I spent the day with a grid operator who runs its own outdoor substations. Their people walk the yards daily to read dials, take temperatures and listen to transformers. They want a wheeled inspection robot to do the rounds by itself, day and night, in rain too, and report by radio. They expect to take 150 a year.

- **Room:** gates are 600 mm wide, and it must turn round in a 1 m gangway. Nothing may reach above 1.1 m, whatever the cameras are doing. The van's lift takes 100 kg.
- **Ground:** concrete and gravel, 15 degree ramps, 50 mm clear underneath. It drives at 1 m/s or more, holds on a ramp without power, and stops short of kerbs and open cable trenches.
- **Seeing:** one zoom and one thermal camera, turning endlessly and aiming from 20 degrees below level to straight up. Any aim within 10 s, repeating to 0.2 degrees. People will lean on them: allow 150 N.
- **Maps:** these come from their standard laser scanner, 148 mm wide, 140 high, 3.7 kg, with a 190 degree view.
- **Power:** 5 hours a charge at 200 W average, from a 25.6 V pack.
- **Dock:** already installed. Two sprung contacts, 12 mm across, sit one above the other, 28 mm apart, centred 290 mm above ground. They reach out 60 mm, press with 30 N each and need upright faces. The robot may arrive 50 mm to either side.
- **Weather:** -20 to 50 °C, IP55.

Their own fitters do the repairs, with hand tools, in the station's shed. One person must be able to change the battery. A dead robot must be rolled away from live equipment at once, and anyone beside it must be able to stop it.

We have our usual machine shop and assembly hall, with suppliers for castings, mouldings, sheet metal, welding, profiles, rubber, printed parts, coatings and electronics.

# The design

**Turning in a gangway**

The 1 m gangway settles the steering. With a 340 mm wheelbase and front wheels steered 35 degrees, the outer bumper corner sweeps a circle of about 1.8 m. If the left and right wheels drive against each other, the robot spins about its middle. The farthest corner is then 433 mm out, a circle of 0.87 m. So I take four driven wheels, with no steering and no suspension. The price is tyre scrub and a wheel that may lift on rough ground.

I size the drives at the 100 kg limit, 245 N a wheel. Spinning with friction 1.0, the driving share is 245 × 170/284 = 147 N, or 18 N m at a 125 mm radius. A 15 degree ramp asks 981 × sin 15° × 0.125/4 = 7.9 N m. A 0.64 N m servo motor through 30:1 gives about 17 N m rated, and the drive gives 40 at peak, so a spin overloads it slightly, for seconds. At 550 deg/s the robot does 1.2 m/s.

Motor, brake and encoder measure 80 + 24 + 20 = 124 mm. Two in line leave 42 mm of the tub's 290 for both gearboxes, so I use right-angle gearboxes. The front motors stand upright, and the rear ones lie under the battery.

The 0.5 N m spring brakes hold 15 N m at each wheel, about twice what the ramp asks. If a hard stop lifts the rear wheels, the front pair brakes with 240 N. With the mass centre estimated at 346 mm, that is 83 N m against roughly 150 N m from the weight, so it doesn't tip.

Side loads must stay out of the gearbox. Each keyed 20 mm 42CrMo4 shaft runs in two 6204 bearings, 22 mm apart, in a turned 6061 housing. Full side friction loads the outer bearing with 245 × 125/22 + 245 × 44/22 = 1.9 kN. At the key seat, 32 N m on the remaining 16.5 mm, taken as round, gives 73 MPa. One nut frees a wheel, and a screwed bead ring lets the foam-filled tyre off its rim.

**Where the scanner and the cameras stand**

One column is tempting. But with the scanner on the deck at 469 mm and the head above it, the height is 469 + 140 + 326 + 171 = 1,106 mm, and the column stands in the scanner's view. I separate them: scanner in a rear turret, looking back and to both sides; camera head at the front. The hoods peak at 966 mm, tilted about 64 degrees up.

The scanner therefore doesn't see ahead. Two front sonars cover what stands up. A range sensor 259 mm high, dipped 18 degrees with a 20 degree field, sees ground from 0.49 to 1.8 m ahead of itself. With the rear wheels going light, braking from 1.2 m/s takes about 0.2 m plus reaction, but 0.7 m down a 15 degree ramp, so a lower speed there must be worked out. Two range sensors and a sonar look behind, and rubber safety edges stop the last creep.

**Aiming, and being leaned on**

A planetary drive would need a brake to hold its aim. A single-start worm on a 90-tooth bronze wheel should hold by itself if friction stays above 0.08, and I use the same drive for pan and tilt. Backlash of 0.04 mm at 67.7 mm radius is 0.034 degrees. If 7.6 kg of cameras balance 30 mm off the axis, tilting asks 2.2 N m. The drive is rated at 8, which even at 40% efficiency needs only 8/(90 × 0.4) = 0.22 N m from a 0.6 N m stepper.

A 150 N push at a hood's corner, 260 mm from the pan axis, is 39 N m, or 576 N along the worm. Three M4 screws clamp the worm block. At 3 kN each and friction 0.1 they hold 900 N. The bronze teeth then feel about 550 MPa, against 250 at 8 N m; whether they dent, and need a larger wheel, must be worked out. One way, such a push does flatten the 236 N disc spring behind the worm's bearing, and the aim gives by 0.25 mm, or 0.2 degrees, until the hand is gone.

The same push forward at 966 mm tips the robot with 145 N m, against the weight's 150 on the level, or 133 if the robot weighs only 80 kg, and only about 66 facing down a 15 degree ramp. A longer wheelbase and a lower head must be worked out, at the cost of view past the turret, of turning room and of more tyre scrub. Lengthening alone would take at least 530 mm and sweep 1.02 m, so it must still be checked that both together fit the 1 m gangway.

The pan spindle runs in two 6005 bearings, the tilt shaft in two 6805s. Both are hollow, so leads pass inside, and a slip ring allows endless turning. A wiper clears the zoom window, a lamp lights dials, and a microphone hangs under the thermal camera.

**Skin, structure and 150 a year**

The chassis is a folded 3 mm S235 tub with welded ends, coated afterwards. Aluminium side frames bolt to its walls and carry a 5 mm deck. Most structure is laser-cut and bent, which needs no dedicated tools and asks only for constant thickness and simple bends. Shafts, hubs and housings are turned. Camera housings and the head's shell are 6063 extrusions, because their sections run straight through.

The pods over the wheels are too curved for folding, and 150 a year is thin work for injection moulds that large. I vacuum form the sides, turret and pedestal from ASA, with draft and rounded edges, and bend the middle band hot. The small vent cowl, four to a robot, is injection moulded.

ASA grows more than steel: 331 mm × 0.00008 × 35 K = 0.9 mm at each end. The body's feet therefore slide on sleeves in rubber bushes.

**Heat, rain and charge**

About 100 W stays in the electronics bay. Sealed, with 1 m² of skin at 4 W/m²K, it would run 25 K over outside air, and the bought computer stops at 60 °C. So two fans draw air through grilles, baffled cowls and filters. With three slots, each front grille would have about 450 mm² open; at 3 m/s both sides would carry 10 m³/h, and the rise would be 14 K. So each grille has five slots, about 740 mm² at the front. The way past the baffles in each cowl, about 620 mm², is then the narrowest. At 3 m/s there, both sides carry 13 m³/h, and the rise is still about 12 K.

The battery holds 25.6 × 50 = 1,280 Wh, and a patrol uses 1,000. Two brass strips, 136 × 22 mm, stand upright on the leaning rear hatch, centred at 289 mm. The bumper stands 38 mm behind them, which the dock's 60 mm reach covers.

**Leads, building and repair**

The wheel motors' cables stay below the electronics tray. Signals pass the deck through grommets or under the slip ring, and no lead shows outside. The deck's stop button first brakes the drives, then drops their contactor after 0.5 s.

The build goes upward: tub, wheel units, battery tray, side frames, electronics tray, deck and wheels. Then the bonded body comes down over everything, followed by bumpers, scanner and turret, pan unit, head and cameras. The battery and both hatches come last.

To change the battery, a fitter removes twelve hatch screws, unplugs the hatch's leads and the battery, removes four more screws, then slides out 12.5 kg. To roll a dead robot, he plugs a hand-held 24 V pack, to be supplied with each robot but not in the model yet, into an inlet under either end and holds down its button, which releases all four brakes. A 15 degree ramp then pulls with up to 254 N, so the button springs back, and the brakes close as soon as he lets go. Eyes beside it take a tow.

**Against the brief**

- **Gate:** met, 524 mm; the turning head sweeps 520.
- **Turning:** met as drawn, 0.87 m, if it spins within 65 mm of the gangway's middle; to be checked again with the longer wheelbase.
- **Height:** met, 966 mm at the worst tilt.
- **Mass:** to be weighed. The specification estimates 80 kg, my sum of the pieces is about 89; both are under 100.
- **Speed:** met, 1.2 m/s.
- **Ramp:** met for torque and holding; grip on wet gravel to be tested.
- **Clearance:** met, 68 mm under the tow eyes.
- **Kerbs and trenches:** to be tested, once the downhill speed is set.
- **Scanner:** its 190 degree view needs the slot to open 8 mm ahead of its middle, and 12 are drawn; the beam's true centre is to be checked.
- **Dials, temperatures, sound and radio:** the devices are in; to be tried in a yard, by night too.
- **Camera range:** met for both axes, endless pan and -30 to +90 degrees. But aimed level over a rear quarter, one of the two cameras looks into the scanner's turret, so the robot must turn.
- **Aiming time:** met at rated speeds, 5.1 s for half a turn and 6 s for the whole tilt.
- **Repeat aim and 150 N push:** the sums for backlash and clamping hold, but the teeth aren't proven, on a ramp the push tips the robot, and at only 80 kg on the level too; the whole head is to be tested.
- **Running time:** met on capacity; to be tested at -20 °C.
- **Dock:** met on reach, and sideways by 12 mm; the brakes' 480 N outdo its 60 N. The height isn't settled: only about 4 mm must cover the tyres' squash as well as wear, so it must be measured loaded, and the strips raised if needed.
- **IP55:** to be tested.
- **50 °C:** likely missed by about 2 K at full electronic load, and by more in full sun. More air, or devices for hotter air, must be worked out with the sun's heat.
- **Battery change, stopping and rolling away:** provided for; to be tried with the fitters, the pack's brake button too.
- **Repairs:** most units unscrew with hand tools, but bearings are pressed in, so hubs must come as ready spares; not yet tried in a shed.

Some weak spots stay open. With the head turned about 54 degrees, a hood corner passes 42 mm beyond the front bumper, and would hit a person before the safety edge does. The control therefore blocks forward driving unless the cameras face ahead, and keeps them there until the robot stands; looking aside means stopping. Each worm is run in with its own wheel, so they are replaced as pairs. A rear gearmotor lies under the battery tray. A broken pod means changing the bonded body, with hatches, antennas, turret, scanner, camera head, pedestal and pan unit off first; the operator must be asked whether the shed can do that.

The model that follows has neither the longer wheelbase and lower head nor a remedy for the rest of the heat. We can't release the robot until it withstands the push on a ramp and runs at 50 °C, and tests show that both the driving lock and the brake button work.

design.py (build123d, millimetres) builds the pieces and their assembly, and ends with product, the parts list, where each made piece names the folder of its shop programs. Part 1 of 6:

FILE: design.py
"""Substation inspection robot: four driven wheels, a lidar turret, and a pan-tilt head with two cameras. x is its right, y its front."""
import math
from functools import cache

from build123d import *


def polar(radius, angle):
    return radius * math.cos(math.radians(angle)), radius * math.sin(math.radians(angle))


def circle_of(diameter, count=4, start=45):
    return [polar(diameter / 2, start + 360 * k / count) for k in range(count)]


def corners_of(width, height, x=0, y=0):
    return [(x + i * width / 2, y + k * height / 2) for i in SIDES for k in SIDES]


# Axes
AXLE_Y, AXLE_Z = 170, 125
PAN_Y, TILT_Z, CAMERA_X = 150, 795, 146

# Screw sizes
CLEAR = {2: 2.4, 3: 3.4, 4: 4.5, 5: 5.5, 6: 6.6, 8: 9}
PITCH = {2: 0.4, 3: 0.5, 4: 0.7, 5: 0.8, 6: 1, 8: 1.25, 12: 1.75}
CLINCH = {3: (4.2, 6.3, 1.5), 4: (5.4, 7.9, 2), 5: (6.4, 8.7, 2), 6: (8.7, 11, 4)}  # shank, body, height
STANDOFF_H, STOP_D = 8, 5.4  # STOP_D: clinched standoffs, on which a gasketed cover is screwed tight
FOAM_T, FOAM_GAP, GASKET_T, GASKET_GAP = 3, 2, 1, 0.8  # foam and rubber gaskets, free and squeezed
CORD, GLAND_W, GLAND_DEEP = 2, 2.7, 1.55  # static radial O-rings: cord, width of the groove, and from its floor to the mating face
KEY_W, KEY_SEAT, KEY_WAY = 6, 3.5, 2.8  # DIN 6885: width, depth in the shaft, depth in the hub
LEAD_HOLE, PRESS, GRIP, SLIDE = 6, 0.02, 0.006, 0.01  # bearing seats: PRESS in aluminium (N7), GRIP on a shaft (k5), SLIDE where a ring slips on (g6) or in (H7)
SEAM_DEEP, RING_W = 0.5, 1.1  # engraved seams, and turned rings
SIDES = (-1, 1)
ON_BASE = (Align.CENTER, Align.CENTER, Align.MIN)

DECK_Z, SKIRT_Z, BODY_X, END_Y, LEAN = 475, 160, 179, 331, 8.3
BAND_T, SIDE_T, SIDE_EDGE_R = 4, 3, 2
ANGLE_T, DECK_ANGLE, CORNER_ANGLE, CORNER_ANGLE_V = 1.5, (10, 20, 530), (20, 20, 280), -10  # legs and length of the angles that lap the seams
SLOPE = math.tan(math.radians(LEAN))
DECK_Y = END_Y - (DECK_Z - SKIRT_Z) * SLOPE
BODY_PROFILE = [(END_Y, SKIRT_Z), (DECK_Y, DECK_Z, 2 * BAND_T), (-DECK_Y, DECK_Z, 2 * BAND_T), (-END_Y, SKIRT_Z)]
POD_X, POD_LEAN, POD_EDGE, POD_DRAFT, POD_BLEND = 259, 4, 6, 4, 27
POD_PROFILE = [(302, 140), (301, 222, 70), (206, 290, 40), (206, 348, 50), (287, 432, 19), (252, 463, 25), (213, 461, 40), (62, 366, 150),
               (-45, 364, 250), (-260, 403, 25), (-294, 366, 19), (-222, 310, 38), (-301, 226, 70), (-302, 140)]
POD_FACE = Plane((POD_X + SKIRT_Z * math.tan(math.radians(POD_LEAN)), 0, 0), (0, 1, 0), (math.cos(math.radians(POD_LEAN)), 0, math.sin(math.radians(POD_LEAN))))
POD_PANEL, PANEL_DEEP = [(92, 268, 7), (92, 285, 7), (-85, 339, 9), (-150, 267, 8)], 1.5
ARCH_R = 133
SHOULDER_COVER = [(-131, 358, 10), (-168, 382, 10), (-256, 398, 14), (-284, 367, 11), (-186, 298, 10)]
SHOULDER_SCREWS = [(-142, 358), (-187, 379), (-249, 390), (-274, 367), (-233, 338), (-187, 307)]
COVER_T, HAND_HOLE = 1.5, [(-152, 355, 6), (-173, 368, 6), (-251, 382, 6), (-261, 369, 6), (-188, 317, 6)]
VENT_X, VENT_W, VENT_Y = 216, 40, (222, 290)
VENTS = {1: (370, 411), -1: (305, 349)}  # front and rear: lower and upper edge
ANTENNA_X, ANTENNA_Y, ANTENNA_HOLE, ANTENNA_TOP, FERRULE_L, FERRULE_RINGS = 217, -147, 23, 910, 128, (58, 78, 102, 110, 119)
GAITER, GAITER_T, GAITER_BORE, GAITER_SCREWS = (30, 46), 2, 19.8, [(0, -17.5), (0, 17.5)]

# Hatches, in their own plane
HATCH_Z, HATCH_W, HATCH_H, HATCH_R, HATCH_T, HATCH_GAP = 320, 330, 288, 45, 2, 1
HATCH_SCREWS = [*((x, v) for x in (-117, 0, 117) for v in (138, -132)), *((s * 158, v) for s in SIDES for v in (-89, 5, 99))]
HATCH_DRAINS = [(s * x, v) for s in SIDES for x, v in ((36, -139), (107, -139), (146, -128))]
DOORWAY, BOSS = (298, 252, 30), (2.3, 8, 6)  # BOSS: pilot hole, diameter, height
FRAME_T, FRAME_W, FRAME_TOP, FRAME_FOOT, FRAME_SCREWS = 3, 346, 466, 128, [(-90, 137), (90, 137)]
TAPE_T, TAPE_V, HATCH_SEAL_T = 1, (-155, 148), 4  # the tape shears 0.4 each way as body and frame warm and cool
FRAME_DEEP = BAND_T + TAPE_T
FRONT_SONARS, REAR_SONAR, FRONT_SONAR_D, REAR_SONAR_D = [(-103, 63), (103, 63)], (0, -98), 30, 18
FRONT_SONAR_PITCH, REAR_SONAR_PITCH = 1.5, 1  # sensor barrels M30 and M18 to IEC 60947-5-2
FRONT_POCKETS, REAR_POCKETS, POCKET = [(0, -68)], [(-107, 78), (107, 78)], (41, 18, 12)
POCKET_FLOOR, RANGE_DIP = 10, 18  # the range sensors look so far under the level
CONTACT_V, SURROUND, INSERT, STRIP, STRIP_PITCH = -34, (168, 80, 9), (146, 58, 8), (136, 22, 4), 28
SURROUND_SCREWS, STRIP_SCREWS = corners_of(120, 68), [(-45, 0), (45, 0)]

# Deck fittings
STOP_AT, SWITCH_AT, PILOT_AT, BUTTON_HOLE = (-132, 247), (130, 165), (132, 247), 22.3
CLEAT, CLEAT_SCREWS, FOOT_Z, FOOT_PITCH = (12, 126, 10), 70, 481, 110
PAN_WAY, MAST_WAY, SLEEVE_D = (160, 190, 10, 0, PAN_Y), (204, 130, 10, 0, -180), 8
WELL_RIM, WELL_T = 20, 5
WELL_SCREWS = corners_of(100, MAST_WAY[1] + WELL_RIM, *MAST_WAY[3:]) + corners_of(MAST_WAY[0] + WELL_RIM, 90, *MAST_WAY[3:])

# Pedestal
WALL, COVER_R, RUN_OUT_Z, LAMP_HOLE = 3, 5, 467, 10.4
SEAM_GAP = 0.3  # at trimmed edges, and under what bears on a formed and painted skin
PEDESTAL_FOOT = (99, 158)
FOOT_GASKET, FOOT_GASKET_T, FOOT_GAP = [(200, 234, 5, 0, 161), (192, 222, 2, 0, 161)], 2, 1.3  # outside and inside; free and squeezed
PEDESTAL_FRONT = [(99.3, RUN_OUT_Z), (98.7, 489), (87.5, 530), (85, 627)]
PEDESTAL_SIDE = [(44, RUN_OUT_Z), (279, RUN_OUT_Z), (253, 627), (48, 627)]
COLLAR, COLLAR_CUT, COLLAR_Z, NECK_Z, COLLAR_BORE = 68, 32, 637, 668, 80
RAIN_RING, NECK_GAP, MEMBRANE = (82, 90, 4), 2, (14, 28, 0.3)
PEDESTAL_SEAMS = [[*PEDESTAL_FRONT[:3], (85.1, 622)], [(68.5, 642), (67.5, 663)]]  # up each flank and the collar
SHOULDER, SHOULDER_CUT, SHOULDER_DROP = (85, 103), (31, 50), 24
PEDESTAL_LAMPS, PEDESTAL_SLOTS, PEDESTAL_SLOT = [(-68, 583), (68, 583)], (110, 183), (3, 17, 1.5, 0, 513)
NUT_STRIPS, NUT_STRIP_SCREWS = [(-74, 569), (74, 569)], [(0, -31), (0, 31)]
PEDESTAL_SCREWS = [(x, z + v) for x, z in NUT_STRIPS for _, v in NUT_STRIP_SCREWS]
NUT_STRIP, NUT_STRIP_T, PEDESTAL_WINDOW = (11, 74, 3), 5, (126, 112, 12, 0, 546)  # the pan motor and its belt are changed through the window
PEDESTAL_CLEAT = (PEDESTAL_FOOT[0] - WALL - CLEAT[0] / 2 - 0.3, PEDESTAL_FOOT[1])

# Turret
TURRET_Y, TURRET_FRONT, TURRET_SEAM, TURRET_TOP, CAP_Z = -198, -140, -202, 841, 788
TURRET_R = (104, 95)  # at the deck and at the top
RATING_PLATE, RATING_Y, RATING_Z = (82, 52, 1), -251, 586
TURRET_SIDE = [(TURRET_SEAM, RUN_OUT_Z - 8), (-48, RUN_OUT_Z), (-54, 492), (-115, 572, 60), (-138, 640, 120), (-143.5, 900), (-310, 900), (-310, 686),
               (RATING_Y, 614), (RATING_Y, 556, 20), (-282, RUN_OUT_Z)]
TURRET_SKIRT, TURRET_DRAFT = [(172, 440), (172, 490, 14), (138, 521, 14), (76, 524, 46), (70, 570)], 1.2
SLOT_Z, SLOT_R, SILL_TOP = (743, 810), 21, 752
SLOT_SIDE = [(TURRET_SEAM, SLOT_Z[0], SLOT_R), (TURRET_SEAM, SLOT_Z[1], SLOT_R), (-320, SLOT_Z[1], 11), (-320, SLOT_Z[0] - 3, 11)]
BULGE_X, BULGE_Z, BULGE_R, BULGE_END = 96, 709, 22.5, -252
TURRET_SCREWS = [(s * x, z) for s in SIDES for x, z in ((83, 731), (83, 637), (84, 528), (132, 508))]
CAP_SCREWS, CAP_TAB, TAB_T, PILOT_HOLE, DRIVER_HOLE = [(-60, 772), (60, 772)], (24, 60, 3, 0, 20), 8, 2.8, 7.5
SEAM_FLANGES = {1: (4, CAP_Z, 4.2), -1: (TAB_T, 738, PILOT_HOLE)}  # thickness, top, screw holes
TURRET_FOOT = (TURRET_SKIRT[0][0] + 0.1, -195, TURRET_DRAFT)
TURRET_CLEAT = (TURRET_FOOT[0] - WALL - CLEAT[0] / 2 - 2.1, TURRET_FOOT[1])
RATING_SCREWS = corners_of(74, 44)
SPEAKER_Z, SPEAKER_HOLE, BEZEL_T, BEZEL_SCREWS = 517, 46, 4, circle_of(48, 3, 30)
STATUS_Y, STATUS_Z, PANE_T = -294, 690, 2
LIDAR_W, LIDAR_Y, LIDAR_Z, LIDAR_BACK = 148, -214, 668, -154

# Fittings of the hatches
SURROUND_RISE, INSERT_T, STRIP_T, STRIP_SUNK, STRIP_THREAD, SURROUND_FLOOR = 17, 10, 9, 8, 5.4, 4
STRIP_SLEEVE, LUG_T, LUG_L, LUG_D = (4.2, 6, INSERT_T - STRIP_SUNK + SURROUND_FLOOR), 1.6, 14, 4.2
COLLAR_PROFILE = [(REAR_SONAR_D / 2, 0), (20, 0), (20, 1), (15, 12, 2), (REAR_SONAR_D / 2, 12)]
RANGE_SENSOR, RANGE_SCREWS = (42, 15, 12), [(-17.5, 0), (17.5, 0)]

# Wheel units: z runs outward along the axle from the robot's middle, x is up
TYRE_R, TYRE_Z, TREAD_BLOCKS, SIDEWALL_RIBS = 125, (192, 262), 54, [(78, 258.2), (106, 259.8)]
BEAD_SQUEEZE, BEAD_STRETCH = 1, 1.5  # of each bead, between the rim's lip and the bead ring, and in radius on its seat
RIM_R, BEAD_R, WELL_R, RIM_Z, LIP_T = 71, 63.5, 59, (197, 257), 4  # bead seat of 5 inches
RIM_BACK, RIM_BORE_R, BEAD_RING_R, BEAD_SCREWS = RIM_Z[0] + LIP_T, 55.5, 52, circle_of(118, 6, 0)
HUB_Z, HUB_R, DISH_Z, WEB_Z, SPOKES = (220, 244), 18, 253, 235, 4
SPOKE_WINDOW = [(57.5, 7), (57.5, 48), (57.5, 90), (42, 105), (26, 126), (31, 52)]  # radius and angle: three arcs
WHEEL_TURN = (-8, 2, 5, 0)
BEARINGS = {"6204": (20, 28.6, 47, 14), "6005": (25, 32, 47, 12), "6805": (25, 28.8, 37, 7), "608": (8, 12.5, 22, 7)}  # bore, inner ring, outside, width
WHEEL_BEARINGS, SPACER, WHEEL_SEAL_Z = (176, 198), (30, 8), 219.5
SHAFT_D, SHAFT_Z, SOCKET_D, SOCKET_DEEP, WHEEL_KEY_Z, KEY_L = 20, (150, 262), 28, 22, 230.5, 20
SEAT_END, RIM_PLAY = WHEEL_BEARINGS[1] + BEARINGS["6204"][3], 0.03  # the shaft is ground to k5 under the bearings, and f7 from there on
GEARBOX_FACE, GEARBOX_PILOT, GEARBOX_SHAFT, GEARBOX_SCREWS = 60, 50, 14, circle_of(70)
MOTOR_AT, MOTOR_FLANGE, MOTOR_L, BRAKE_L = (60, 0, 55), 8, 80, 24
MOTOR_TURN, LEVER_TURN = (0, 90, 0, -90), (0, 180, 180, 0)  # the front motors stand, the rear ones lie under the battery
HOUSING_D, HOUSING_FLANGE, HOUSING_SCREWS = 58, (98, 8), [polar(42, a) for a in (0, 90, 270)]

# Chassis
TUB_X, TUB_Z, TUB_TOP, TUB_T, FLOOR_Y, BEND_R = 148, 78, 200, 3, 232, 4
END_TOP, END_STEP, END_ROOM = SKIRT_Z - FOAM_GAP, (290, 104), FRAME_DEEP + FRAME_T + 2
RELIEF_L, RELIEF_Z = 20, TUB_Z + BEND_R + TUB_T + 2
BEND_RELIEF = [(FLOOR_Y, TUB_Z), (FLOOR_Y, RELIEF_Z), (FLOOR_Y + RELIEF_L, RELIEF_Z)]  # cut out of the walls for bending, and welded shut with a filler
BODY_PLAY, BODY_SLEEVE, BODY_BUSH = 2, (4.3, 6, 6), 9  # the body's feet hang clear of the chassis ends, on sleeves that slide in rubber bushes
RELEASE_AT, RELEASE_THREAD = (50, 308), (16, 1.5)  # M12 sockets to IEC 61076-2-101, beside the tow eyes
FRAME_BOLTS = [(y, 189) for y in (-280, -95, 95, 280)]
LASHING_EYE, TOW_EYES = (308, 146), [(-100, 311), (100, 311)]  # for level pulls only; the robot is lifted under the flat floor of its tub
DRAIN_AT = (0, -205)

# Battery, from the middle of its base: it slides out through the rear hatch, level with the sill
BATTERY, BATTERY_AT, BATTERY_PLAY = (210, 360, 125), (0, -50, 200), 1
EAR_X, EAR_Z, EAR_T, EAR_SCREWS = 133, (18, 62), 2.5, corners_of(246, 24, 0, 40)
BATTERY_SOCKET, BATTERY_PLUG = (40, 16, 3, -55, 95), (46, 22, 34)
GUIDE_H, BATTERY_LIP, BATTERY_WINDOW = 12, (120, 24), (160, 250, 20)  # the rear brakes' levers are reached through the window
BEARER, BEARER_Y, BEARER_SCREWS = 25, 179, [(-70, 164), (70, 164)]

# Bumpers
CARRIER_PATH = [(251, 309), (178, END_Y, 120), (-178, END_Y, 120), (-251, 309)]
CARRIER_T, CARRIER_Z, CARRIER_SCREWS = 4, (106, 135, 159), [(-119, 147), (119, 147)]
GUSSET = [*CARRIER_PATH[:2], (TUB_X + 0.5, END_Y), (TUB_X + 0.5, 288, 3), (184, 288, 10), (200, 303, 20), (249, 303, 2)]  # its heel bears on the tub's wall
EDGE_Z, EDGE_H, EDGE_DEEP, EDGE_CAP, EDGE_SCREW, EDGE_LEAD_Z = 118, 24, 33, 16, 26, 124

# Upper frame
PLATE_T, DECK_T, WALL_FOOT, DECK_X, DECK_END = 3, 5, 178, 173, 275
DECK_TOP = DECK_Z - BAND_T - FOAM_GAP
DECK_SCREWS = [(165, y) for y in (-255, -85, 85, 255)]
DECK_DRAINS, DRAIN_W, DRAIN_X = (65, TURRET_FOOT[1]), 20, (158, 161)  # the deck plate's notches begin, and the gasket's channels end
TRAY_Z, TRAY_Y, TRAY_SCREWS = 343, 240, [(y, 323) for y in (-205, 205)]
TRAY_PLAY, TRAY_SHIM = 1, (20, 6)  # the tray slides in with play on each side, which slotted shims then fill
TRAY_X = TUB_X - TRAY_PLAY
DRIVER, DRIVER_Z = (150, 97, 32), 260
DRIVER_SCREWS, DRIVER_FOOT = corners_of(136, 84), 4
FAN_AT, FAN, FAN_HOLE, FILTER_T, CORNER_SEAL, SEAL_PRESS = (215, 393), (60, 25), 54, 6, (26, 4), 0.5
FAN_SCREWS = corners_of(50, 50, *FAN_AT)[1:3]
COWL_T, COWL_RIB, COWL_RIB_X, COWL_SECTIONS = 2, 1.1, 12, [(0, 80, -61, 36), (21, 78, -60, 28)]  # out from the frame: width, bottom and top from the fan's axis
COWL_BAFFLES = [[(-38, -36), (-17, -40)], [(17, -40), (38, -36)], [(-21, -59), (0, -53), (21, -59)]]
GUARD_X, GUARD_Y, GUARD_Z, GUARD_L, GUARD_T, GUARD_SCREWS = 245, -11, 264, 484, 2, [(-130, 248), (130, 248)]
AIR_DAM, DAM_T = [(TUB_X + PLATE_T, GUARD_Z), (GUARD_X, GUARD_Z), (239, 354), (DECK_X, 358), (DECK_X, 448), (TUB_X + PLATE_T, 448)], 8
BRACKET_Z, BRACKET_W, BRACKET_T, BRACKET_FOOT, BRACKET_SCREWS, COAX_AT = 369, 50, 4, 333, [(-15, 349), (15, 349)], (-108, 356)
TRAY_WAY, TRAY_WAYS = (90, 22), [(0, 222, 0), (-122, -40, 90), (122, -40, 90)]
BOXES = {"Computer": ((190, 130, 55), (0, 45), 10), "Radio": ((90, 60, 28), (-70, 165), 5), "Network switch": ((90, 60, 28), (70, 165), 6), "Stabiliser": ((70, 50, 30), (-62, -62), 3),
         "Converter": ((40, 50, 30), (15, -62), 3), "Inertial unit": ((40, 40, 22), (77, -62), 1), "Contactor": ((36, 50, 58), (-108, -135), 4), "Fuse holder": ((36, 74, 30), (-108, -201), 8),
         "Safety relay": ((36, 62, 70), (108, -135), 7), "Charge diode": ((36, 40, 36), (108, -200), 4)}  # size, place on the tray, sockets
WALL_BOX_W, WALL_BOX_AT = 74, (232, DRIVER_Z)
WALL_BOXES = {"Brake chopper": ((WALL_BOX_W, 90, 30), WALL_BOX_AT, 2), "Brake relay": ((WALL_BOX_W, 50, 30), WALL_BOX_AT, 8)}  # on the left and on the right frame
UNITS = BOXES | WALL_BOXES
BOX_FOOT, BOX_SOCKET, PLUG_H = (10, 2), (14, 12, 5), 6
WALL_BOX_SCREWS = [(WALL_BOX_AT[0], WALL_BOX_AT[1] + s * (WALL_BOX_W + BOX_FOOT[0]) / 2) for s in SIDES]
MAIN_BOARD, MAIN_BOARD_AT, AXIS_BOARD, BOARD_T, BOARD_R = (150, 100), (0, -152), (90, 62), 1.6, 3
MAIN_SOCKETS = dict(zip(("supply", "drivers", "left range", "rear sonar", "right range", "markers", "dock", "safety relay",
                         "left fan", "left sonar", "front range", "right sonar", "computer", "head", "pilot lamp", "right fan"),
                        [(x, y) for y in (-42, 42) for x in (-57, -42, -27, -12, 12, 27, 42, 57)]))
AXIS_SOCKETS = dict(zip(("bus in", "motor", "encoder", "home", "bus out", "wiper", "lamp", "cameras"), [(x, y) for y in (-24, 24) for x in (-27, -9, 9, 27)]))
MAST_X, MAST_TOP, MAST_DEEP, LIDAR_PLUGS = 70, 760, 85, [(-20, 30), (20, 30)]
MAST_SCREWS, LIDAR_SCREWS = [(-88, -214), (88, -214), (-40, -132), (40, -132)], corners_of(90, 60, 0, 715)
GROMMET_HOLE = 16.3
DECK_WAYS = {"motor": (29, 171), "encoder": (-29, 171), "home": (54, 130), "front markers": (-56, 190), "speaker": (0, -217), "rear markers": (47, -176),
             **{name: (x, y + LIDAR_Y) for name, (x, y) in zip(("lidar supply", "lidar data"), LIDAR_PLUGS)}}

# Worm drive, the same for pan and tilt: x along the worm, y toward the wheel, z toward the face that it is screwed to
# The wheel is hobbed straight through and run in until the worm has bedded a throat 3 wide and 0.13 deep: 250 MPa at 8 N m
MODULE, WHEEL_TEETH, WORM_PITCH_D, HELIX, PRESSURE_ANGLE, BACKLASH = 1.5, 90, 18, 4.78, 14.5, 0.04
WORM_LEAD = math.pi * MODULE / math.cos(math.radians(HELIX))
WHEEL_PITCH_R = WORM_LEAD * WHEEL_TEETH / (2 * math.pi)
CENTRES = WHEEL_PITCH_R + WORM_PITCH_D / 2
DRIVE_TURNS = (0, -11 * 360 / WHEEL_TEETH)  # about the wheel: the pan's worm lies behind it, the tilt's in the head's lower rear corner
WORM_HALF, WORM_ROOT_W, WORM_SHOULDER, WORM_END = 12, 1.4, 28, 56
WHEEL_FACE, WHEEL_BORE, WHEEL_BOSS, WHEEL_HUB, WHEEL_LOW, WORM_KEY_Z, KEY_SCREW_Z = 10, 25, 29, 40, -9, 5, 10
WHEEL_HOLE, WHEEL_HOLE_CIRCLE, WHEEL_HOLES = 24, 88, 6
BLOCK_X, BLOCK_Y, BLOCK_Z, BLOCK_WINDOW = (-47, WORM_SHOULDER + BEARINGS["608"][3]), (-22, 13), 16, (60, 14, 3.5)
DOWEL, DOWEL_AT = (5, 12), (-42, 8)
BLOCK_SCREWS, BLOCK_HOLE, BLOCK_THREAD = [(x, -16.5) for x in (-40, -10, 20)], 5.5, 8.3  # the holes let the mesh be set by 0.5 each way
PLATE_SCREWS, WASHER_M4 = [(-16.5, 0), (9, 11.5), (9, -11.5)], (4.3, 9, 0.8)
# DIN 2093 C. The preload screw is turned in until the disc is flat, and back a sixth of a turn: 236 N on the worm's bearings, whatever their widths.
DISC_SPRING, PRELOAD_THREAD, PRELOAD_L, PRELOAD_SLOT = (20, 10.2, 0.5, 1.15), (16, 1.5), 22, (2.5, 2.5)
DISC_FITTED = DISC_SPRING[2] + PRELOAD_THREAD[1] / 6
BLOCK_BORE = (BEARINGS["608"][2] + 2 * SLIDE, 2 * BLOCK_X[1] + 1.5)  # the far bearing floats on the spring; the near one is bonded in, against the motor plate
TILT_RANGE, OVERRUN, STOP_PIN = (-30, 90), 3, (6, 16)
# The home switch finds the worm's turn, which is 4 mm of the flag's way, and the encoder's index the place within that turn.
FLAG_R, HOME_TURN, HOME_Z, HOME_L, HOME_TAB_Z, HOME_TAB_W = 57, -20, -10, 29, -20, 20
FLAG_TURN = DRIVE_TURNS[1] + HOME_TURN + TILT_RANGE[0]  # the flag faces its switch at the low end of the tilt's range
FLAG_AT, HOME_AT = polar(FLAG_R, FLAG_TURN), (polar(FLAG_R, HOME_TURN)[0], polar(FLAG_R, HOME_TURN)[1] + CENTRES)
PULLEY_TEETH, PULLEY, PULLEY_X, BELT_CENTRES = 30, (18.59, 22, 18), 39, 49  # GT2: over the teeth, flange, hub; the belt has 79 teeth
STEPPER_SCREWS, STEPPER_L, ENCODER_L = corners_of(31, 31), 48, 16  # NEMA 17

# Pan unit, about the pan axis
PAN_PLATE, PAN_PLATE_T, PAN_PLATE_Z = [(50, -98.5, 8), (75, -60, 11), (75, 88, 11)], 10, 570
POSTS, POST_D, POST_THREAD, POST_SEAL = [(s * 64, y) for s in SIDES for y in (-48, 77)], 16, 13, (6.7, 11, 1)
PAN_HUB_TOP, PAN_HUB_SPIGOT, PAN_HUB_SCREWS, UPPER_BEARING_Z = 660, 54, circle_of(68), 640
SPINDLE_Z, SPINDLE_FLANGE, SPINDLE_PILOT, CABLE_BORE = (536, 686), (666, 674), 20, 12
NECK_D, NECK_SCREWS, PAN_SPACER = 104, circle_of(38), (26, 30)
SLIP_SCREWS, PAN_BOARD_AT = circle_of(35, 2, 0), (0, 208)
RISER, RISER_SPIGOT = (14, 44, 12), (17.8, DECK_T + 1)  # the slip ring stands above the rim of its well; the spigot lines the leads' hole in the deck

# Head: y and z from the tilt axis
HEAD_X, HEAD_FLOOR, HEAD_TOP, HEAD_BACK, HEAD_FRONT = 78, -115, 77, -109, 77
BARREL_AT, BARREL_R = (4, -9), 97
HEAD_WALL, FLOOR_T, HOOD_T, CHEEK_T, HOOD_FOOT = 4.5, 8, 2.5, 12, -99.5
HOOD_PATH = [(45.5, HEAD_TOP), (-70, HEAD_TOP, 30), (HEAD_BACK, 0, 6), (HEAD_BACK, HOOD_FOOT)]
CHEEK_SCREWS = [(58, 60), (80, -52), (52, -104), (-92, -104)]
HOOD_SCREW_Y, HOOD_SCREW_Z, HOOD_THREAD, HOOD_WASHER = 30, -90, 8, (4.3, 12, 1)
CHEEK_SEAM = [(-60, HEAD_TOP), (-60, -62), (-84, HEAD_FLOOR)]
SERVICE_COVER, SERVICE_Z = (76, 52, 3), -60
SERVICE_SCREWS = corners_of(66, 42)
SERVICE_WAY = (56, 36, 5)
CHEEK_POCKETS, CHEEK_HOLLOW, CHEEK_SEAL, HEAD_BOARD_AT = {-1: (44, 60, 10, -55, 15), 1: (120, 40, 10, -15, -66)}, 8, 32, (-45, -66)
WAVE_WASHER, WAVE_FITTED = (32.2, 36.6, 0.4), 1  # 3.2 high when free; it holds the tilt shaft against the left bearing with 50 N
TILT_SEATS = {-1: (BEARINGS["6805"][2] - PRESS, BEARINGS["6805"][3]), 1: (BEARINGS["6805"][2] + 2 * SLIDE, BEARINGS["6805"][3] + WAVE_FITTED)}  # fixed and floating
TILT_END, TILT_END_D, TILT_KEY_X, FLANGE_X, CABLE_WINDOW = 102, 24, 86.5, 78.7, (11, 36, 5.5, 0, -20)
FLANGE_D, FLANGE_SPIGOT, FLANGE_SCREWS = 58, (36, 14), [polar(23.5, a) for a in (72, 108, 252, 288)]
# One O-ring seals a tilt flange's spigot in the camera housing and one its bore on the shaft, past the end of the keyway; key and set screw lie outside both
FLANGE_KEY_L, KEYWAY_RELIEF = 14, (30.6, 6, 8.5)  # the blind keyway runs out in a groove: floor diameter, from, to
SPIGOT_SEAL, SPIGOT_SEAL_Z, BORE_SEAL, BORE_SEAL_Z = 32.5, 3.5, 23.5, 11.3  # each ring's bore and place
SEAT_LEAD_IN, TILT_LEAD_IN = (1.5, 30), (1.5, 20)  # for the rings, on housing and shaft: length, degrees

# Camera housings: y along the view, z from the tilt axis
CAMERA_R, CAMERA_ARC, CAMERA_KNEE, CAMERA_FLOOR, CAMERA_WALL = 60, 12, -22, (37, -56), 2.5
TUBE_Y, REAR_CAP_T, FRONT_CAP_T = (-113, 118), 6, 12
TUBE_ENDS = (TUBE_Y[0] + GASKET_GAP, TUBE_Y[1] - GASKET_GAP)
CAP_PORTS = [(s * x, z) for s in SIDES for x, z in ((49, 34), (46, -31))]
SHADE_R, SHADE_T, SHADE_Y, SHADE_SCREWS = 62, 2, (-126, 153), [(0, -80), (0, 80)]
LENS_Z, WINDOW_D, WINDOW_T, APERTURE = 8, 76, 3, 66
SLED_Z, SLED_W, SLED_L, SLED_T = -26, 50, 105, 2
SLED_SCREWS, CORE_SCREWS = [(-15, -40), (15, -40)], [(0, 35), (0, 85)]
WIPER_AT, WIPER_PARK, WIPER_LIFT, WIPER_SCREWS = (44, -8), 104, 3, [(0, -5.5), (0, 5.5)]
WIPER_HUB, LEAF_SCREWS, BLADE_AT, BLADE_L, BLADE_BACK = (14, 9), [(0, -4.5), (0, 4.5)], 40, 48, 6.5
LEAF_W, LEAF_T, LEAF_BENDS, LEAF_FREE, BLADE_STUD = 5, 0.5, (12, 33), 4, 2.4  # bent 4 degrees further than it sits, the arm presses with 1.6 N
WIPER_SEAT, WIPER_GLAND, HEATER, HEATER_Z = (16.5, 7.5), (4.6, 1.2), (36, 14, 1.5), 52
BARREL_Z, BARREL_D, BARREL_L, BARREL_BORE, BARREL_FLAT, BARREL_THREAD = -85, 56, 62, 40, 26, 48
BARREL_Y, NOSE_L = {-1: 4, 1: 19}, {-1: 48, 1: 26}  # microphone and lamp
BARREL_RINGS, NOSE_RING, BARREL_FLUTE, FLUTE_DEEP = (17, 22), 36, (6, 30, 3, 0, 43), 2.5
SADDLE, SADDLE_AT, SADDLE_SCREWS, BARREL_SCREWS = (74, 40, 3), 33, [(-32, 0), (32, 0)], [(0, -12), (0, 12)]

# Standard screws: head diameter, head height, key
HEADS = {"ISO4762": {2: (3.8, 2, 1.5), 3: (5.5, 3, 2.5), 4: (7, 4, 3), 5: (8.5, 5, 4), 6: (10, 6, 5)}, "ISO7380": {3: (5.7, 1.65, 2), 4: (7.6, 2.2, 2.5), 5: (9.5, 2.75, 3), 6: (10.5, 3.3, 4)},
         "ISO10642": {3: (6.7, 1.86, 2), 4: (8.96, 2.48, 2.5), 5: (11.2, 3.1, 3)}, "ISO4026": {2: (2, 0, 0.9), 3: (3, 0, 1.5), 4: (4, 0, 2)}, "TAPPING": {2.9: (5.5, 2.4, 2), 3.5: (6.6, 2.9, 2.5)}}


def path(corners, close=False):
    """Lines through corners (x, y), rounded where a corner has a radius as its third number."""
    points, ends = [Vector(*c[:2]) for c in corners], []
    for k, (corner, p) in enumerate(zip(corners, points)):
        if len(corner) < 3 or not corner[2]:
            ends.append((p, None, p))
            continue
        a, b = (points[k - 1] - p).normalized(), (points[(k + 1) % len(points)] - p).normalized()
        half = math.acos(a.dot(b)) / 2
        leg = corner[2] / math.tan(half)
        ends.append((p + a * leg, p + (a + b).normalized() * corner[2] * (1 / math.sin(half) - 1), p + b * leg))
    edges = []
    for k, (start, mid, end) in enumerate(ends):
        if mid is not None:
            edges.append(Edge.make_three_point_arc(start, mid, end))
        onward = ends[(k + 1) % len(ends)][0]
        if (close or k + 1 < len(ends)) and (onward - end).length > 1e-6:
            edges.append(Edge.make_line(end, onward))
    return Wire(edges)


def area_of(corners):
    return sum(a[0] * b[1] - a[1] * b[0] for a, b in zip(corners, [*corners[1:], corners[0]])) / 2


def outline(corners):
    """The face inside a closed path."""
    return Face(path(corners if area_of(corners) > 0 else corners[::-1], close=True))


def rounded(width, height, radius, x=0, y=0):
    return outline([(x + i * width / 2, y + k * height / 2, radius) for i, k in ((1, -1), (1, 1), (-1, 1), (-1, -1))])


def both_sides(half):
    """The corners of an outline that is symmetric about x = 0."""
    return [*half, *((-c[0], *c[1:]) for c in half[::-1] if c[0])]


def beside(corners, gap, close=False):
    """The corners of the path that runs gap to the left of this one."""
    out, count = [], len(corners)
    for k, corner in enumerate(corners):
        p = Vector(*corner[:2])
        a, b = (p - Vector(*corners[k - 1][:2])).normalized(), (Vector(*corners[(k + 1) % count][:2]) - p).normalized()
        a, b = (a if close or k else b), (b if close or k + 1 < count else a)
        q = p + Vector(-a.Y - b.Y, a.X + b.X) * (gap / (1 + a.dot(b)))
        radius = max(corner[2] - gap * math.copysign(1, a.cross(b).Z), 0) if len(corner) > 2 and corner[2] else 0
        out.append((q.X, q.Y, radius))
    return out


def inset(corners, wall):
    return beside(corners, wall if area_of(corners) > 0 else -wall, close=True)


def strip(corners, thickness):
    """The section of bent sheet: one face runs through the corners, and the sheet lies to its left."""
    return outline([*corners, *beside(corners, thickness)[::-1]])


def drill(plane, points, diameter, depth, sink=0, point=False):
    """Holes into the piece being built, from the plane downward; sink: a 90 degree countersink; point: the drill's cone."""
    r = diameter / 2
    mouth = [(sink / 2, 0), (r, r - sink / 2)] if sink else [(r, 0)]
    tool = Solid.revolve(Plane.XZ * outline([(0, 0), *mouth, (r, -depth), (0, -depth - 0.364 * r * point)]), 360, Axis.Z)
    add([tool.moved(plane.location * Pos(*p)) for p in points], mode=Mode.SUBTRACT)


def tapped(plane, points, size, depth):
    """Blind threads, with the core hole three pitches deeper."""
    drill(plane, points, size, depth)
    drill(plane, points, size - PITCH[size], depth + 3 * PITCH[size], point=True)


def engrave(points, normal):
    """A seam along these points of a face of the piece being built, as a 90 degree cutter leaves it."""
    for start, end in zip(points, points[1:]):
        way = Vector(end) - Vector(start)
        section = Plane(start, way.cross(Vector(normal)), way) * outline([(0, -SEAM_DEEP), (SEAM_DEEP, 0), (0, SEAM_DEEP), (-SEAM_DEEP, 0)])
        add(Solid.extrude(section, way), mode=Mode.SUBTRACT)


def ring_grooves(diameter, heights):
    add([ring(diameter - 2 * SEAM_DEEP, diameter + 1, RING_W).moved(Pos(0, 0, z)) for z in heights], mode=Mode.SUBTRACT)


def turned(profile):
    """Revolves (radius, z) corners about z into the piece being built."""
    revolve(Plane.XZ * outline(profile), Axis.Z)


def level(z):
    return Plane.XY.offset(z)


def under(z):
    """The plane at z that looks down; its x is the piece's, its y is reversed."""
    return Plane((0, 0, z), (1, 0, 0), (0, 0, -1))


def facing(origin, way, x_dir=None):
    """The place of something whose z axis points that way."""
    return Plane(origin, x_dir or ((0, 1, 0) if abs(way[0]) > 0.9 else (1, 0, 0)), way).location


def hatch_plane(end):
    """The outer face of the body's front (1) or rear (-1), at the middle of the hatch."""
    return Plane((0, end * (END_Y - (HATCH_Z - SKIRT_Z) * SLOPE), HATCH_Z), (-end, 0, 0), (0, end, SLOPE))


@cache
def pod_stations():
    """Points along the pod's outline, closer in its bends: place, outward normal, and the width of the blend into the body's side."""
    line, count = path(POD_PROFILE), 700
    fine = [(line.position_at(k / count), line.tangent_at(k / count)) for k in range(count + 1)]
    fine = [(p, Vector(t.Y, -t.X)) for p, t in fine]
    room = []
    for p, n in fine:
        to_end = math.copysign(1, p.X) * n.X + SLOPE * n.Y
        room.append(min(POD_BLEND, (DECK_Z - 2 - p.Y) / max(n.Y, 0.01), (END_Y - 2 - (p.Y - SKIRT_Z) * SLOPE - abs(p.X)) / max(to_end, 0.01)))
    near = lambda values, k, reach: values[max(k - reach, 0):k + reach + 1]
    mean = lambda values, reach: [sum(near(values, k, reach)) / len(near(values, k, reach)) for k in range(len(values))]
    blend = mean(mean([min(near(room, k, 12)) for k in range(count + 1)], 8), 8)
    steps = mean([1 + 28 * (b[1] - a[1]).length for a, b in zip(fine, fine[1:])], 5)
    run = [sum(steps[:k]) / sum(steps) for k in range(count + 1)]
    picks = [min(range(count + 1), key=lambda k: abs(run[k] - i / 110)) for i in range(111)]
    return [(*fine[k], blend[k]) for k in picks]


@cache
def pod(wall):
    """The right pod as a solid, wall under its skin: a leaning face, a rounded edge, a drafted flank and a blend."""
    rows = []
    for p, n, blend in pod_stations():
        face = POD_FACE.origin.X - p.Y * math.tan(math.radians(POD_LEAN))
        top, turn = face - POD_EDGE * (1 - math.sin(math.radians(POD_DRAFT))), 90 - POD_DRAFT
        row = []
        for angle in (8, 27, 47, 66, turn):
            out = (POD_EDGE - wall) * math.sin(math.radians(angle)) - POD_EDGE
            row.append((face - POD_EDGE + (POD_EDGE - wall) * math.cos(math.radians(angle)) - out * n.Y * math.tan(math.radians(POD_LEAN)), out))
        foot = (top - BODY_X) * math.tan(math.radians(POD_DRAFT))
        knee = Vector(BODY_X + 0.2 * (blend - foot), foot)
        a, c = Vector(top, 0), Vector(BODY_X, blend)
        for t in (0.015, 0.04, 0.08, 0.14, 0.22, 0.32, 0.44, 0.56, 0.68, 0.78, 0.87, 0.94, 1):
            weights = ((1 - t) ** 2, 3 * t * (1 - t), t * t)
            q = (a * weights[0] + knee * weights[1] + c * weights[2]) / sum(weights)
            way = ((a - q) * (2 * t - 2) + (knee - q) * (3 - 6 * t) + (c - q) * (2 * t)).normalized()
            row.append((BODY_X - wall if t == 1 else q.X - wall * way.Y, q.Y + wall * way.X))
        rows.append([Vector(x, p.X + n.X * out, p.Y + n.Y * out) for x, out in row])
    rings = [Wire([Edge.make_spline(list(ring), parameters=list(range(len(ring)))), Edge.make_line(ring[-1], ring[0])]) for ring in zip(*rows)]
    with BuildPart() as part:
        add(Solid.make_loft(rings))
        face = max(part.faces().filter_by(GeomType.PLANE), key=lambda f: f.center().X)
        plane = POD_FACE.offset(POD_FACE.to_local_coords(face.center()).Z)
        loft([plane.offset(1) * outline(inset(POD_PANEL, -6 - 0.13 * wall)), plane.offset(-PANEL_DEEP) * outline(inset(POD_PANEL, 3 - 0.13 * wall))], mode=Mode.SUBTRACT)
    return part.part


def pod_wall():
    """How far the flat inside of a pod lies under its face."""
    return -POD_FACE.to_local_coords(pod(SIDE_T).faces().filter_by(GeomType.PLANE).sort_by(Axis.X)[-1].center()).Z


def gaiter_seat(side):
    """On a pod's shoulder, where the antenna comes through."""
    point, out = max(pod(0).find_intersection_points(Axis((ANTENNA_X, ANTENNA_Y, 0), (0, 0, 1))), key=lambda hit: hit[0].Z)
    return facing((side * point.X, point.Y, point.Z), (side * out.X, out.Y, out.Z), Vector(0, out.Z, -out.Y).cross(Vector(side * out.X, out.Y, out.Z)))


def make_antenna_gaiter():
    """Closes the pod round the antenna, and lets the body float."""
    with BuildPart() as part:
        extrude(rounded(*GAITER, GAITER[0] / 2), GAITER_T)
        drill(level(GAITER_T), [(0, 0)], GAITER_BORE, GAITER_T)
        drill(level(GAITER_T), GAITER_SCREWS, 3, GAITER_T)
    return part.part


def wheel_arch(end):
    arc = Edge.make_three_point_arc(*(polar(ARCH_R, angle) for angle in (10, 90, 170)))
    return Pos(end * AXLE_Y, AXLE_Z) * Face(Wire([arc, Edge.make_line(arc @ 1, arc @ 0)]))


def vent_face(end, gap=0, side=1):
    low, high = VENTS[end]
    return Plane.XZ.offset(-end * VENT_Y[1]) * rounded(VENT_W - 2 * gap, high - low - 2 * gap, 5.5 - gap, side * VENT_X, (low + high) / 2)


def vent_opening(end, gap=0):
    return Solid.extrude(vent_face(end, gap), (0, end * (VENT_Y[0] - VENT_Y[1]), 0))


@cache
def make_right_side():
    with BuildPart() as part:
        extrude(Plane.YZ.offset(BODY_X - SIDE_T) * outline([(350, 120), (350, 490), (-350, 490), (-350, 120)]), SIDE_T)
        add(pod(0))
        add(pod(SIDE_T), mode=Mode.SUBTRACT)
        with BuildSketch(Plane.YZ):
            add(outline(BODY_PROFILE))
            add([wheel_arch(end) for end in SIDES], mode=Mode.SUBTRACT)
        extrude(amount=2 * POD_X, mode=Mode.INTERSECT)
        skyline = Plane.YZ.offset(BODY_X) * path(BODY_PROFILE)
        fillet(part.edges().filter_by(lambda edge: skyline.distance_to(edge @ 0.5) < 0.01), SIDE_EDGE_R)
        extrude(Plane.YZ.offset(POD_X) * outline(HAND_HOLE), -25, mode=Mode.SUBTRACT)
        drill(POD_FACE, SHOULDER_SCREWS, 2.3, SIDE_T + 1)
        drill(level(420), [(ANTENNA_X, ANTENNA_Y)], ANTENNA_HOLE, 50)
        drill(Plane(gaiter_seat(1)).offset(1), GAITER_SCREWS, BOSS[0], SIDE_T + 2)
        add([vent_opening(end) for end in SIDES], mode=Mode.SUBTRACT)
    return part.part


def make_left_side():
    return mirror(make_right_side(), Plane.YZ)


def make_body_band():
    with BuildPart() as part:
        foot = BAND_T * math.sin(math.radians(LEAN))
        ends = [(s * (END_Y - foot * SLOPE), SKIRT_Z + foot) for s in SIDES]
        extrude(Plane.YZ * strip([ends[1], *BODY_PROFILE[1:3], ends[0]], BAND_T), BODY_X - SIDE_T, both=True)
        with BuildSketch(*[hatch_plane(end) for end in SIDES]):
            RectangleRounded(HATCH_W + 2 * HATCH_GAP, HATCH_H + 2 * HATCH_GAP, HATCH_R + HATCH_GAP)
        extrude(amount=-BAND_T, mode=Mode.SUBTRACT)
        with BuildSketch(level(DECK_Z)):
            add([rounded(*PAN_WAY), rounded(*MAST_WAY)])
        extrude(amount=-BAND_T, mode=Mode.SUBTRACT)
        drill(level(DECK_Z), [STOP_AT, SWITCH_AT, PILOT_AT], BUTTON_HOLE, BAND_T)
        drill(level(DECK_Z), cleat_screws() + WELL_SCREWS, SLEEVE_D + 1.5, BAND_T)
    return part.part


def angle_section(width, height, wall):
    return outline([(0, 0), (width, 0), (width, wall), (wall, wall), (wall, height), (0, height)])


def seam_angle(width, height, length):
    with BuildPart() as part:
        extrude(Plane.XZ * angle_section(width, height, ANGLE_T), length / 2, both=True)
    return part.part


def make_deck_angle():
    return seam_angle(*DECK_ANGLE)


def make_corner_angle():
    return seam_angle(*CORNER_ANGLE)


def cleat_places():
    return [(s * x, y) for x, y in (PEDESTAL_CLEAT, TURRET_CLEAT) for s in SIDES]


def cleat_screws():
    return [(x, y + s * CLEAT_SCREWS / 2) for x, y in cleat_places() for s in SIDES]


def foot_screws(x, middle, draft=0):
    """Where the screws through a cover's foot bear."""
    places = [(x - abs(y - TURRET_SEAM) * math.tan(math.radians(draft)), y) for y in (middle - FOOT_PITCH / 2, middle + FOOT_PITCH / 2)]
    return [facing((s * x, y, FOOT_Z), (s, 0, 0)) for s in SIDES for x, y in places]


def make_cleat():
    with BuildPart() as part:
        Box(*CLEAT, align=ON_BASE)
        drill(level(CLEAT[2]), [(0, s * CLEAT_SCREWS / 2) for s in SIDES], CLEAR[4], CLEAT[2], sink=9)
        drill(Plane.YZ.offset(CLEAT[0] / 2), [(s * FOOT_PITCH / 2, FOOT_Z - DECK_Z) for s in SIDES], 4, CLEAT[0])
    return part.part


def make_well_frame():
    """A kerb round the turret's well, which holds the band down on the deck gasket"""
    width, length, radius, *middle = MAST_WAY
    with BuildPart() as part:
        with BuildSketch():
            add(rounded(width + 2 * WELL_RIM, length + 2 * WELL_RIM, radius + WELL_RIM, *middle))
            add(rounded(*MAST_WAY), mode=Mode.SUBTRACT)
        extrude(amount=WELL_T)
        drill(level(WELL_T), WELL_SCREWS, 5, WELL_T)
    return part.part


def make_foot_gasket():
    """Keeps the deck's rain out of the pedestal"""
    with BuildPart() as part:
        extrude(rounded(*FOOT_GASKET[0]), FOOT_GASKET_T)
        extrude(rounded(*FOOT_GASKET[1]), FOOT_GASKET_T, mode=Mode.SUBTRACT)
    return part.part


def hatch(pockets):
    with BuildPart() as part:
        with BuildSketch():
            RectangleRounded(HATCH_W, HATCH_H, HATCH_R)
            with Locations(*pockets):
                RectangleRounded(*POCKET[:2], 2, mode=Mode.SUBTRACT)
            with Locations(*HATCH_DRAINS):
                SlotOverall(7, 3, mode=Mode.SUBTRACT)
        extrude(amount=-HATCH_T)
        drill(Plane.XY, HATCH_SCREWS, 3.6, HATCH_T)
    return part.part


def make_front_hatch():
    with BuildPart() as part:
        add(hatch(FRONT_POCKETS))
        drill(Plane.XY, FRONT_SONARS, FRONT_SONAR_D + 0.4, HATCH_T)
    return part.part

def make_rear_hatch():
    with BuildPart() as part:
        add(hatch(REAR_POCKETS))
        drill(Plane.XY, [REAR_SONAR], REAR_SONAR_D + 0.4, HATCH_T)
        drill(Plane.XY, [(x, v + CONTACT_V) for x, v in SURROUND_SCREWS], CLEAR[3], HATCH_T)
        with BuildSketch():
            with Locations((0, CONTACT_V)):
                RectangleRounded(120, 46, 5)
        extrude(amount=-HATCH_T, mode=Mode.SUBTRACT)
    return part.part


def make_shoulder_cover():
    with BuildPart() as part:
        extrude(outline(SHOULDER_COVER), COVER_T)
        drill(level(COVER_T), SHOULDER_SCREWS, 3.6, COVER_T)
    return part.part


def octagon(x, y, cut_x, cut_y, radius=0):
    return both_sides([(x - cut_x, -y, radius), (x, cut_y - y, radius), (x, y - cut_y, radius), (x - cut_x, y, radius)])


@cache
def pedestal_body(wall):
    """Wall under its skin, and running on under the deck; its edges are rounded by growing a smaller body."""
    top, gap = PEDESTAL_FRONT[-1][1], COVER_R
    with BuildPart() as part:
        extrude(Plane.XZ * outline(inset(both_sides(PEDESTAL_FRONT), gap)), -300)
        extrude(Plane.YZ * outline(inset(PEDESTAL_SIDE, gap)), 120, both=True, mode=Mode.INTERSECT)
        for i in SIDES:
            for k in SIDES:
                facet = Plane((i * SHOULDER[0], PAN_Y + k * (SHOULDER[1] - SHOULDER_CUT[1]), top), z_dir=(i / SHOULDER_CUT[0], k / SHOULDER_CUT[1], 1 / SHOULDER_DROP))
                split(bisect_by=facet.offset(-gap), keep=Keep.BOTTOM)
        collar = [Pos(0, PAN_Y, z - gap) * outline(inset(octagon(COLLAR, COLLAR, COLLAR_CUT, COLLAR_CUT), gap + draft)) for z, draft in ((COLLAR_Z, -1), (NECK_Z, 0.5))]
        loft([part.faces().sort_by(Axis.Z)[-1], collar[0]], ruled=True)
        loft(collar, ruled=True)
        offset(amount=gap - wall)
    return part.part


def slope_place(low, high, x, z):
    """A place on the side of an outline in y and z that runs from low to high; it looks to the right of that side."""
    (y0, z0), (y1, z1) = low[:2], high[:2]
    return facing((x, y0 + (y1 - y0) * (z - z0) / (z1 - z0), z), (0, z1 - z0, y0 - y1))


def pedestal_back():
    return Plane(slope_place(PEDESTAL_SIDE[-1], PEDESTAL_SIDE[0], 0, 0))


def pedestal_window():
    return Plane.XZ.offset(-PEDESTAL_SIDE[0][0]) * rounded(*PEDESTAL_WINDOW)


def pedestal_lamps():
    return [slope_place(*PEDESTAL_SIDE[1:3], x, z) for x, z in PEDESTAL_LAMPS]


def pedestal_seams(side):
    return [[(side * x, PAN_Y, z) for x, z in seam] for seam in PEDESTAL_SEAMS]


def slot_backs():
    """Inside the pedestal, behind its four slots."""
    ((x0, z0), (x1, z1)), z = PEDESTAL_FRONT[1:3], PEDESTAL_SLOT[4]
    return [facing((s * (x0 + (x1 - x0) * (z - z0) / (z1 - z0)), y, z), (s * (z0 - z1), 0, x1 - x0)) * Pos(0, 0, WALL) for s in SIDES for y in PEDESTAL_SLOTS]


def make_pedestal():
    with BuildPart() as part:
        add(pedestal_body(0))
        add(pedestal_body(WALL), mode=Mode.SUBTRACT)
        split(bisect_by=level(DECK_Z + FOOT_GAP))
        extrude(pedestal_window(), -10, mode=Mode.SUBTRACT)
        drill(pedestal_back(), PEDESTAL_SCREWS, 5, WALL)
        drill(level(NECK_Z), [(0, PAN_Y)], COLLAR_BORE, WALL)
        for place in pedestal_lamps():
            drill(Plane(place), [(0, 0)], LAMP_HOLE, WALL)
        for place in foot_screws(*PEDESTAL_FOOT):
            drill(Plane(place), [(0, 0)], CLEAR[4], WALL + 1)
        for y in PEDESTAL_SLOTS:
            extrude(Plane.YZ * Pos(y, 0) * rounded(*PEDESTAL_SLOT), 110, both=True, mode=Mode.SUBTRACT)
        for s in SIDES:
            for seam in pedestal_seams(s):
                engrave(seam, (s, 0, 0))
    return part.part


def make_nut_strip():
    """Bonded inside the pedestal, for the screws of its cover"""
    with BuildPart() as part:
        extrude(rounded(*NUT_STRIP), -NUT_STRIP_T)
        drill(Plane.XY, NUT_STRIP_SCREWS, 4, NUT_STRIP_T)
    return part.part


def make_rain_ring():
    """Stands up inside the neck's drip lip"""
    return ring(*RAIN_RING)


def make_screw_boss():
    """Bonded behind a formed wall, for a tapping screw"""
    return ring(*BOSS)


def ridges(shape, angle):
    """The outward edges where a shape's faces turn by more than the angle."""
    found = []
    for edge in shape.edges():
        point, faces = edge @ 0.5, [face for face in shape.faces() if edge in face.edges()]
        if len(faces) == 2:
            a, b = (face.normal_at(point) for face in faces)
            if a.get_angle(b) > angle and not shape.is_inside(point + (a - b) * 0.2):
                found.append(edge)
    return found


@cache
def turret_body(wall):
    """Wall under its skin, and running on under the deck. Both halves are drafted away from the seam."""
    with BuildPart() as part:
        for z, r in zip((RUN_OUT_Z - 10, TURRET_TOP - wall), TURRET_R):
            with BuildSketch(level(z)):
                with BuildLine():
                    nose = both_sides([(r - wall, TURRET_SEAM), (r - wall - 0.6, TURRET_SEAM + 22, 150), (r - wall - 17, -40)])
                    ThreePointArc(nose[0], (0, TURRET_Y - r + wall), nose[-1])
                    add(path(nose))
                make_face()
        loft(ruled=True)
        extrude(Plane.XZ.offset(-TURRET_SEAM) * outline(inset(both_sides(TURRET_SKIRT), wall)), 165, both=True, taper=TURRET_DRAFT)
        extrude(Plane.YZ * outline(inset(TURRET_SIDE, wall)), 200, both=True, mode=Mode.INTERSECT)
        fillet([edge for edge in ridges(part.solid(), 30) if edge.bounding_box().max.Z > DECK_Z], COVER_R - wall)
        r, length, seam = BULGE_R - wall, TURRET_FRONT - BULGE_END - wall, TURRET_FRONT - TURRET_SEAM
        half = [(r - 1.5, wall + 1, 8 - wall), (r, seam), (r - 1.2, length, 14 - wall)]
        bulge = Solid.revolve(Plane.XZ * outline([(0, wall + 1), *half, (0, length)]), 180, Axis.Z) + Solid.extrude(Plane.XZ * outline(both_sides(half)), (0, -BULGE_R, 0))
        add([bulge.moved(facing((s * BULGE_X, TURRET_FRONT, BULGE_Z), (0, -1, 0), (0, 0, -s))) for s in SIDES])
        if not wall:
            fillet(part.edges(Select.NEW), 2)
    return part.part


def lidar_slot(grow):
    return Solid.extrude(Plane.YZ.offset(-150) * outline(inset(SLOT_SIDE, -grow)), (300, 0, 0))


def sill_opening():
    return level(SILL_TOP) * rounded(LIDAR_W + 3, 2 * LIDAR_W, LIDAR_W / 2 + 1.5, 0, LIDAR_Y + LIDAR_W / 2 - 1.5)


def status_outline(gap=0):
    return outline(inset(both_sides([(10, STATUS_Z - 10, 2.2), (8, STATUS_Z + 10, 2.2)]), gap))


def rating_place():
    return facing((0, RATING_Y, RATING_Z), (0, -1, 0))


def speaker_place():
    return slope_place(*TURRET_SIDE[9:11], 0, SPEAKER_Z)


def cap_screws():
    return [slope_place(*TURRET_SIDE[4:6], x, z) for x, z in CAP_SCREWS]


def turret_lamps():
    return [facing((s * BULGE_X, BULGE_END, BULGE_Z), (0, -1, 0)) for s in SIDES]


def sill_rounding():
    """Takes the edge off the sill of the slot, as the formed sheet leaves it."""
    slot, sections, r = lidar_slot(WALL), [], WALL + 1.5
    for angle in range(-90, 91, 3):
        out, z = Vector(*polar(1, angle - 90)), SLOT_Z[0]
        for _ in range(2):
            foot = turret_body(WALL).find_intersection_points(Axis((0, TURRET_SEAM + 2, z), out))
            centre = max((point for point, _ in foot), key=out.dot)
            centre, down = min(slot.find_intersection_points(Axis(centre, (0, 0, 1))), key=lambda hit: hit[0].Z)
            z = centre.Z
        up = (out * down.dot(out) - down).normalized()
        at = lambda radius, turn: centre + out * (polar(radius, turn)[0] - 1.2) + up * (polar(radius, turn)[1] - 1.2)
        sections.append(Wire([Edge.make_three_point_arc(at(r, 0), at(r, 45), at(r, 90)), Edge.make_line(at(r, 90), at(2 * r, 45)), Edge.make_line(at(2 * r, 45), at(r, 0))]))
    return Solid.make_loft(sections)


@cache
def sill_body(wall):
    """The turret's rear half up to the sill of the slot, wall under its skin."""
    with BuildPart() as part:
        add(turret_body(wall))
        add(lidar_slot(wall), mode=Mode.SUBTRACT)
        split(bisect_by=forward(TURRET_SEAM), keep=Keep.BOTTOM)
        split(bisect_by=level(SILL_TOP), keep=Keep.BOTTOM)
        if not wall:
            fillet([part.edges().sort_by_distance((s * TURRET_R[1], TURRET_SEAM - 33, TURRET_SKIRT[3][1]))[0] for s in SIDES], 3)
            add(sill_rounding(), mode=Mode.SUBTRACT)
    return part.part


def turret_half(body):
    with BuildPart() as part:
        add(body(0))
        add(body(WALL), mode=Mode.SUBTRACT)
        split(bisect_by=level(DECK_Z + SEAM_GAP))
        for place in foot_screws(*TURRET_FOOT):
            drill(Plane(place), [(0, 0)], 5, WALL + 1)
    return part.part
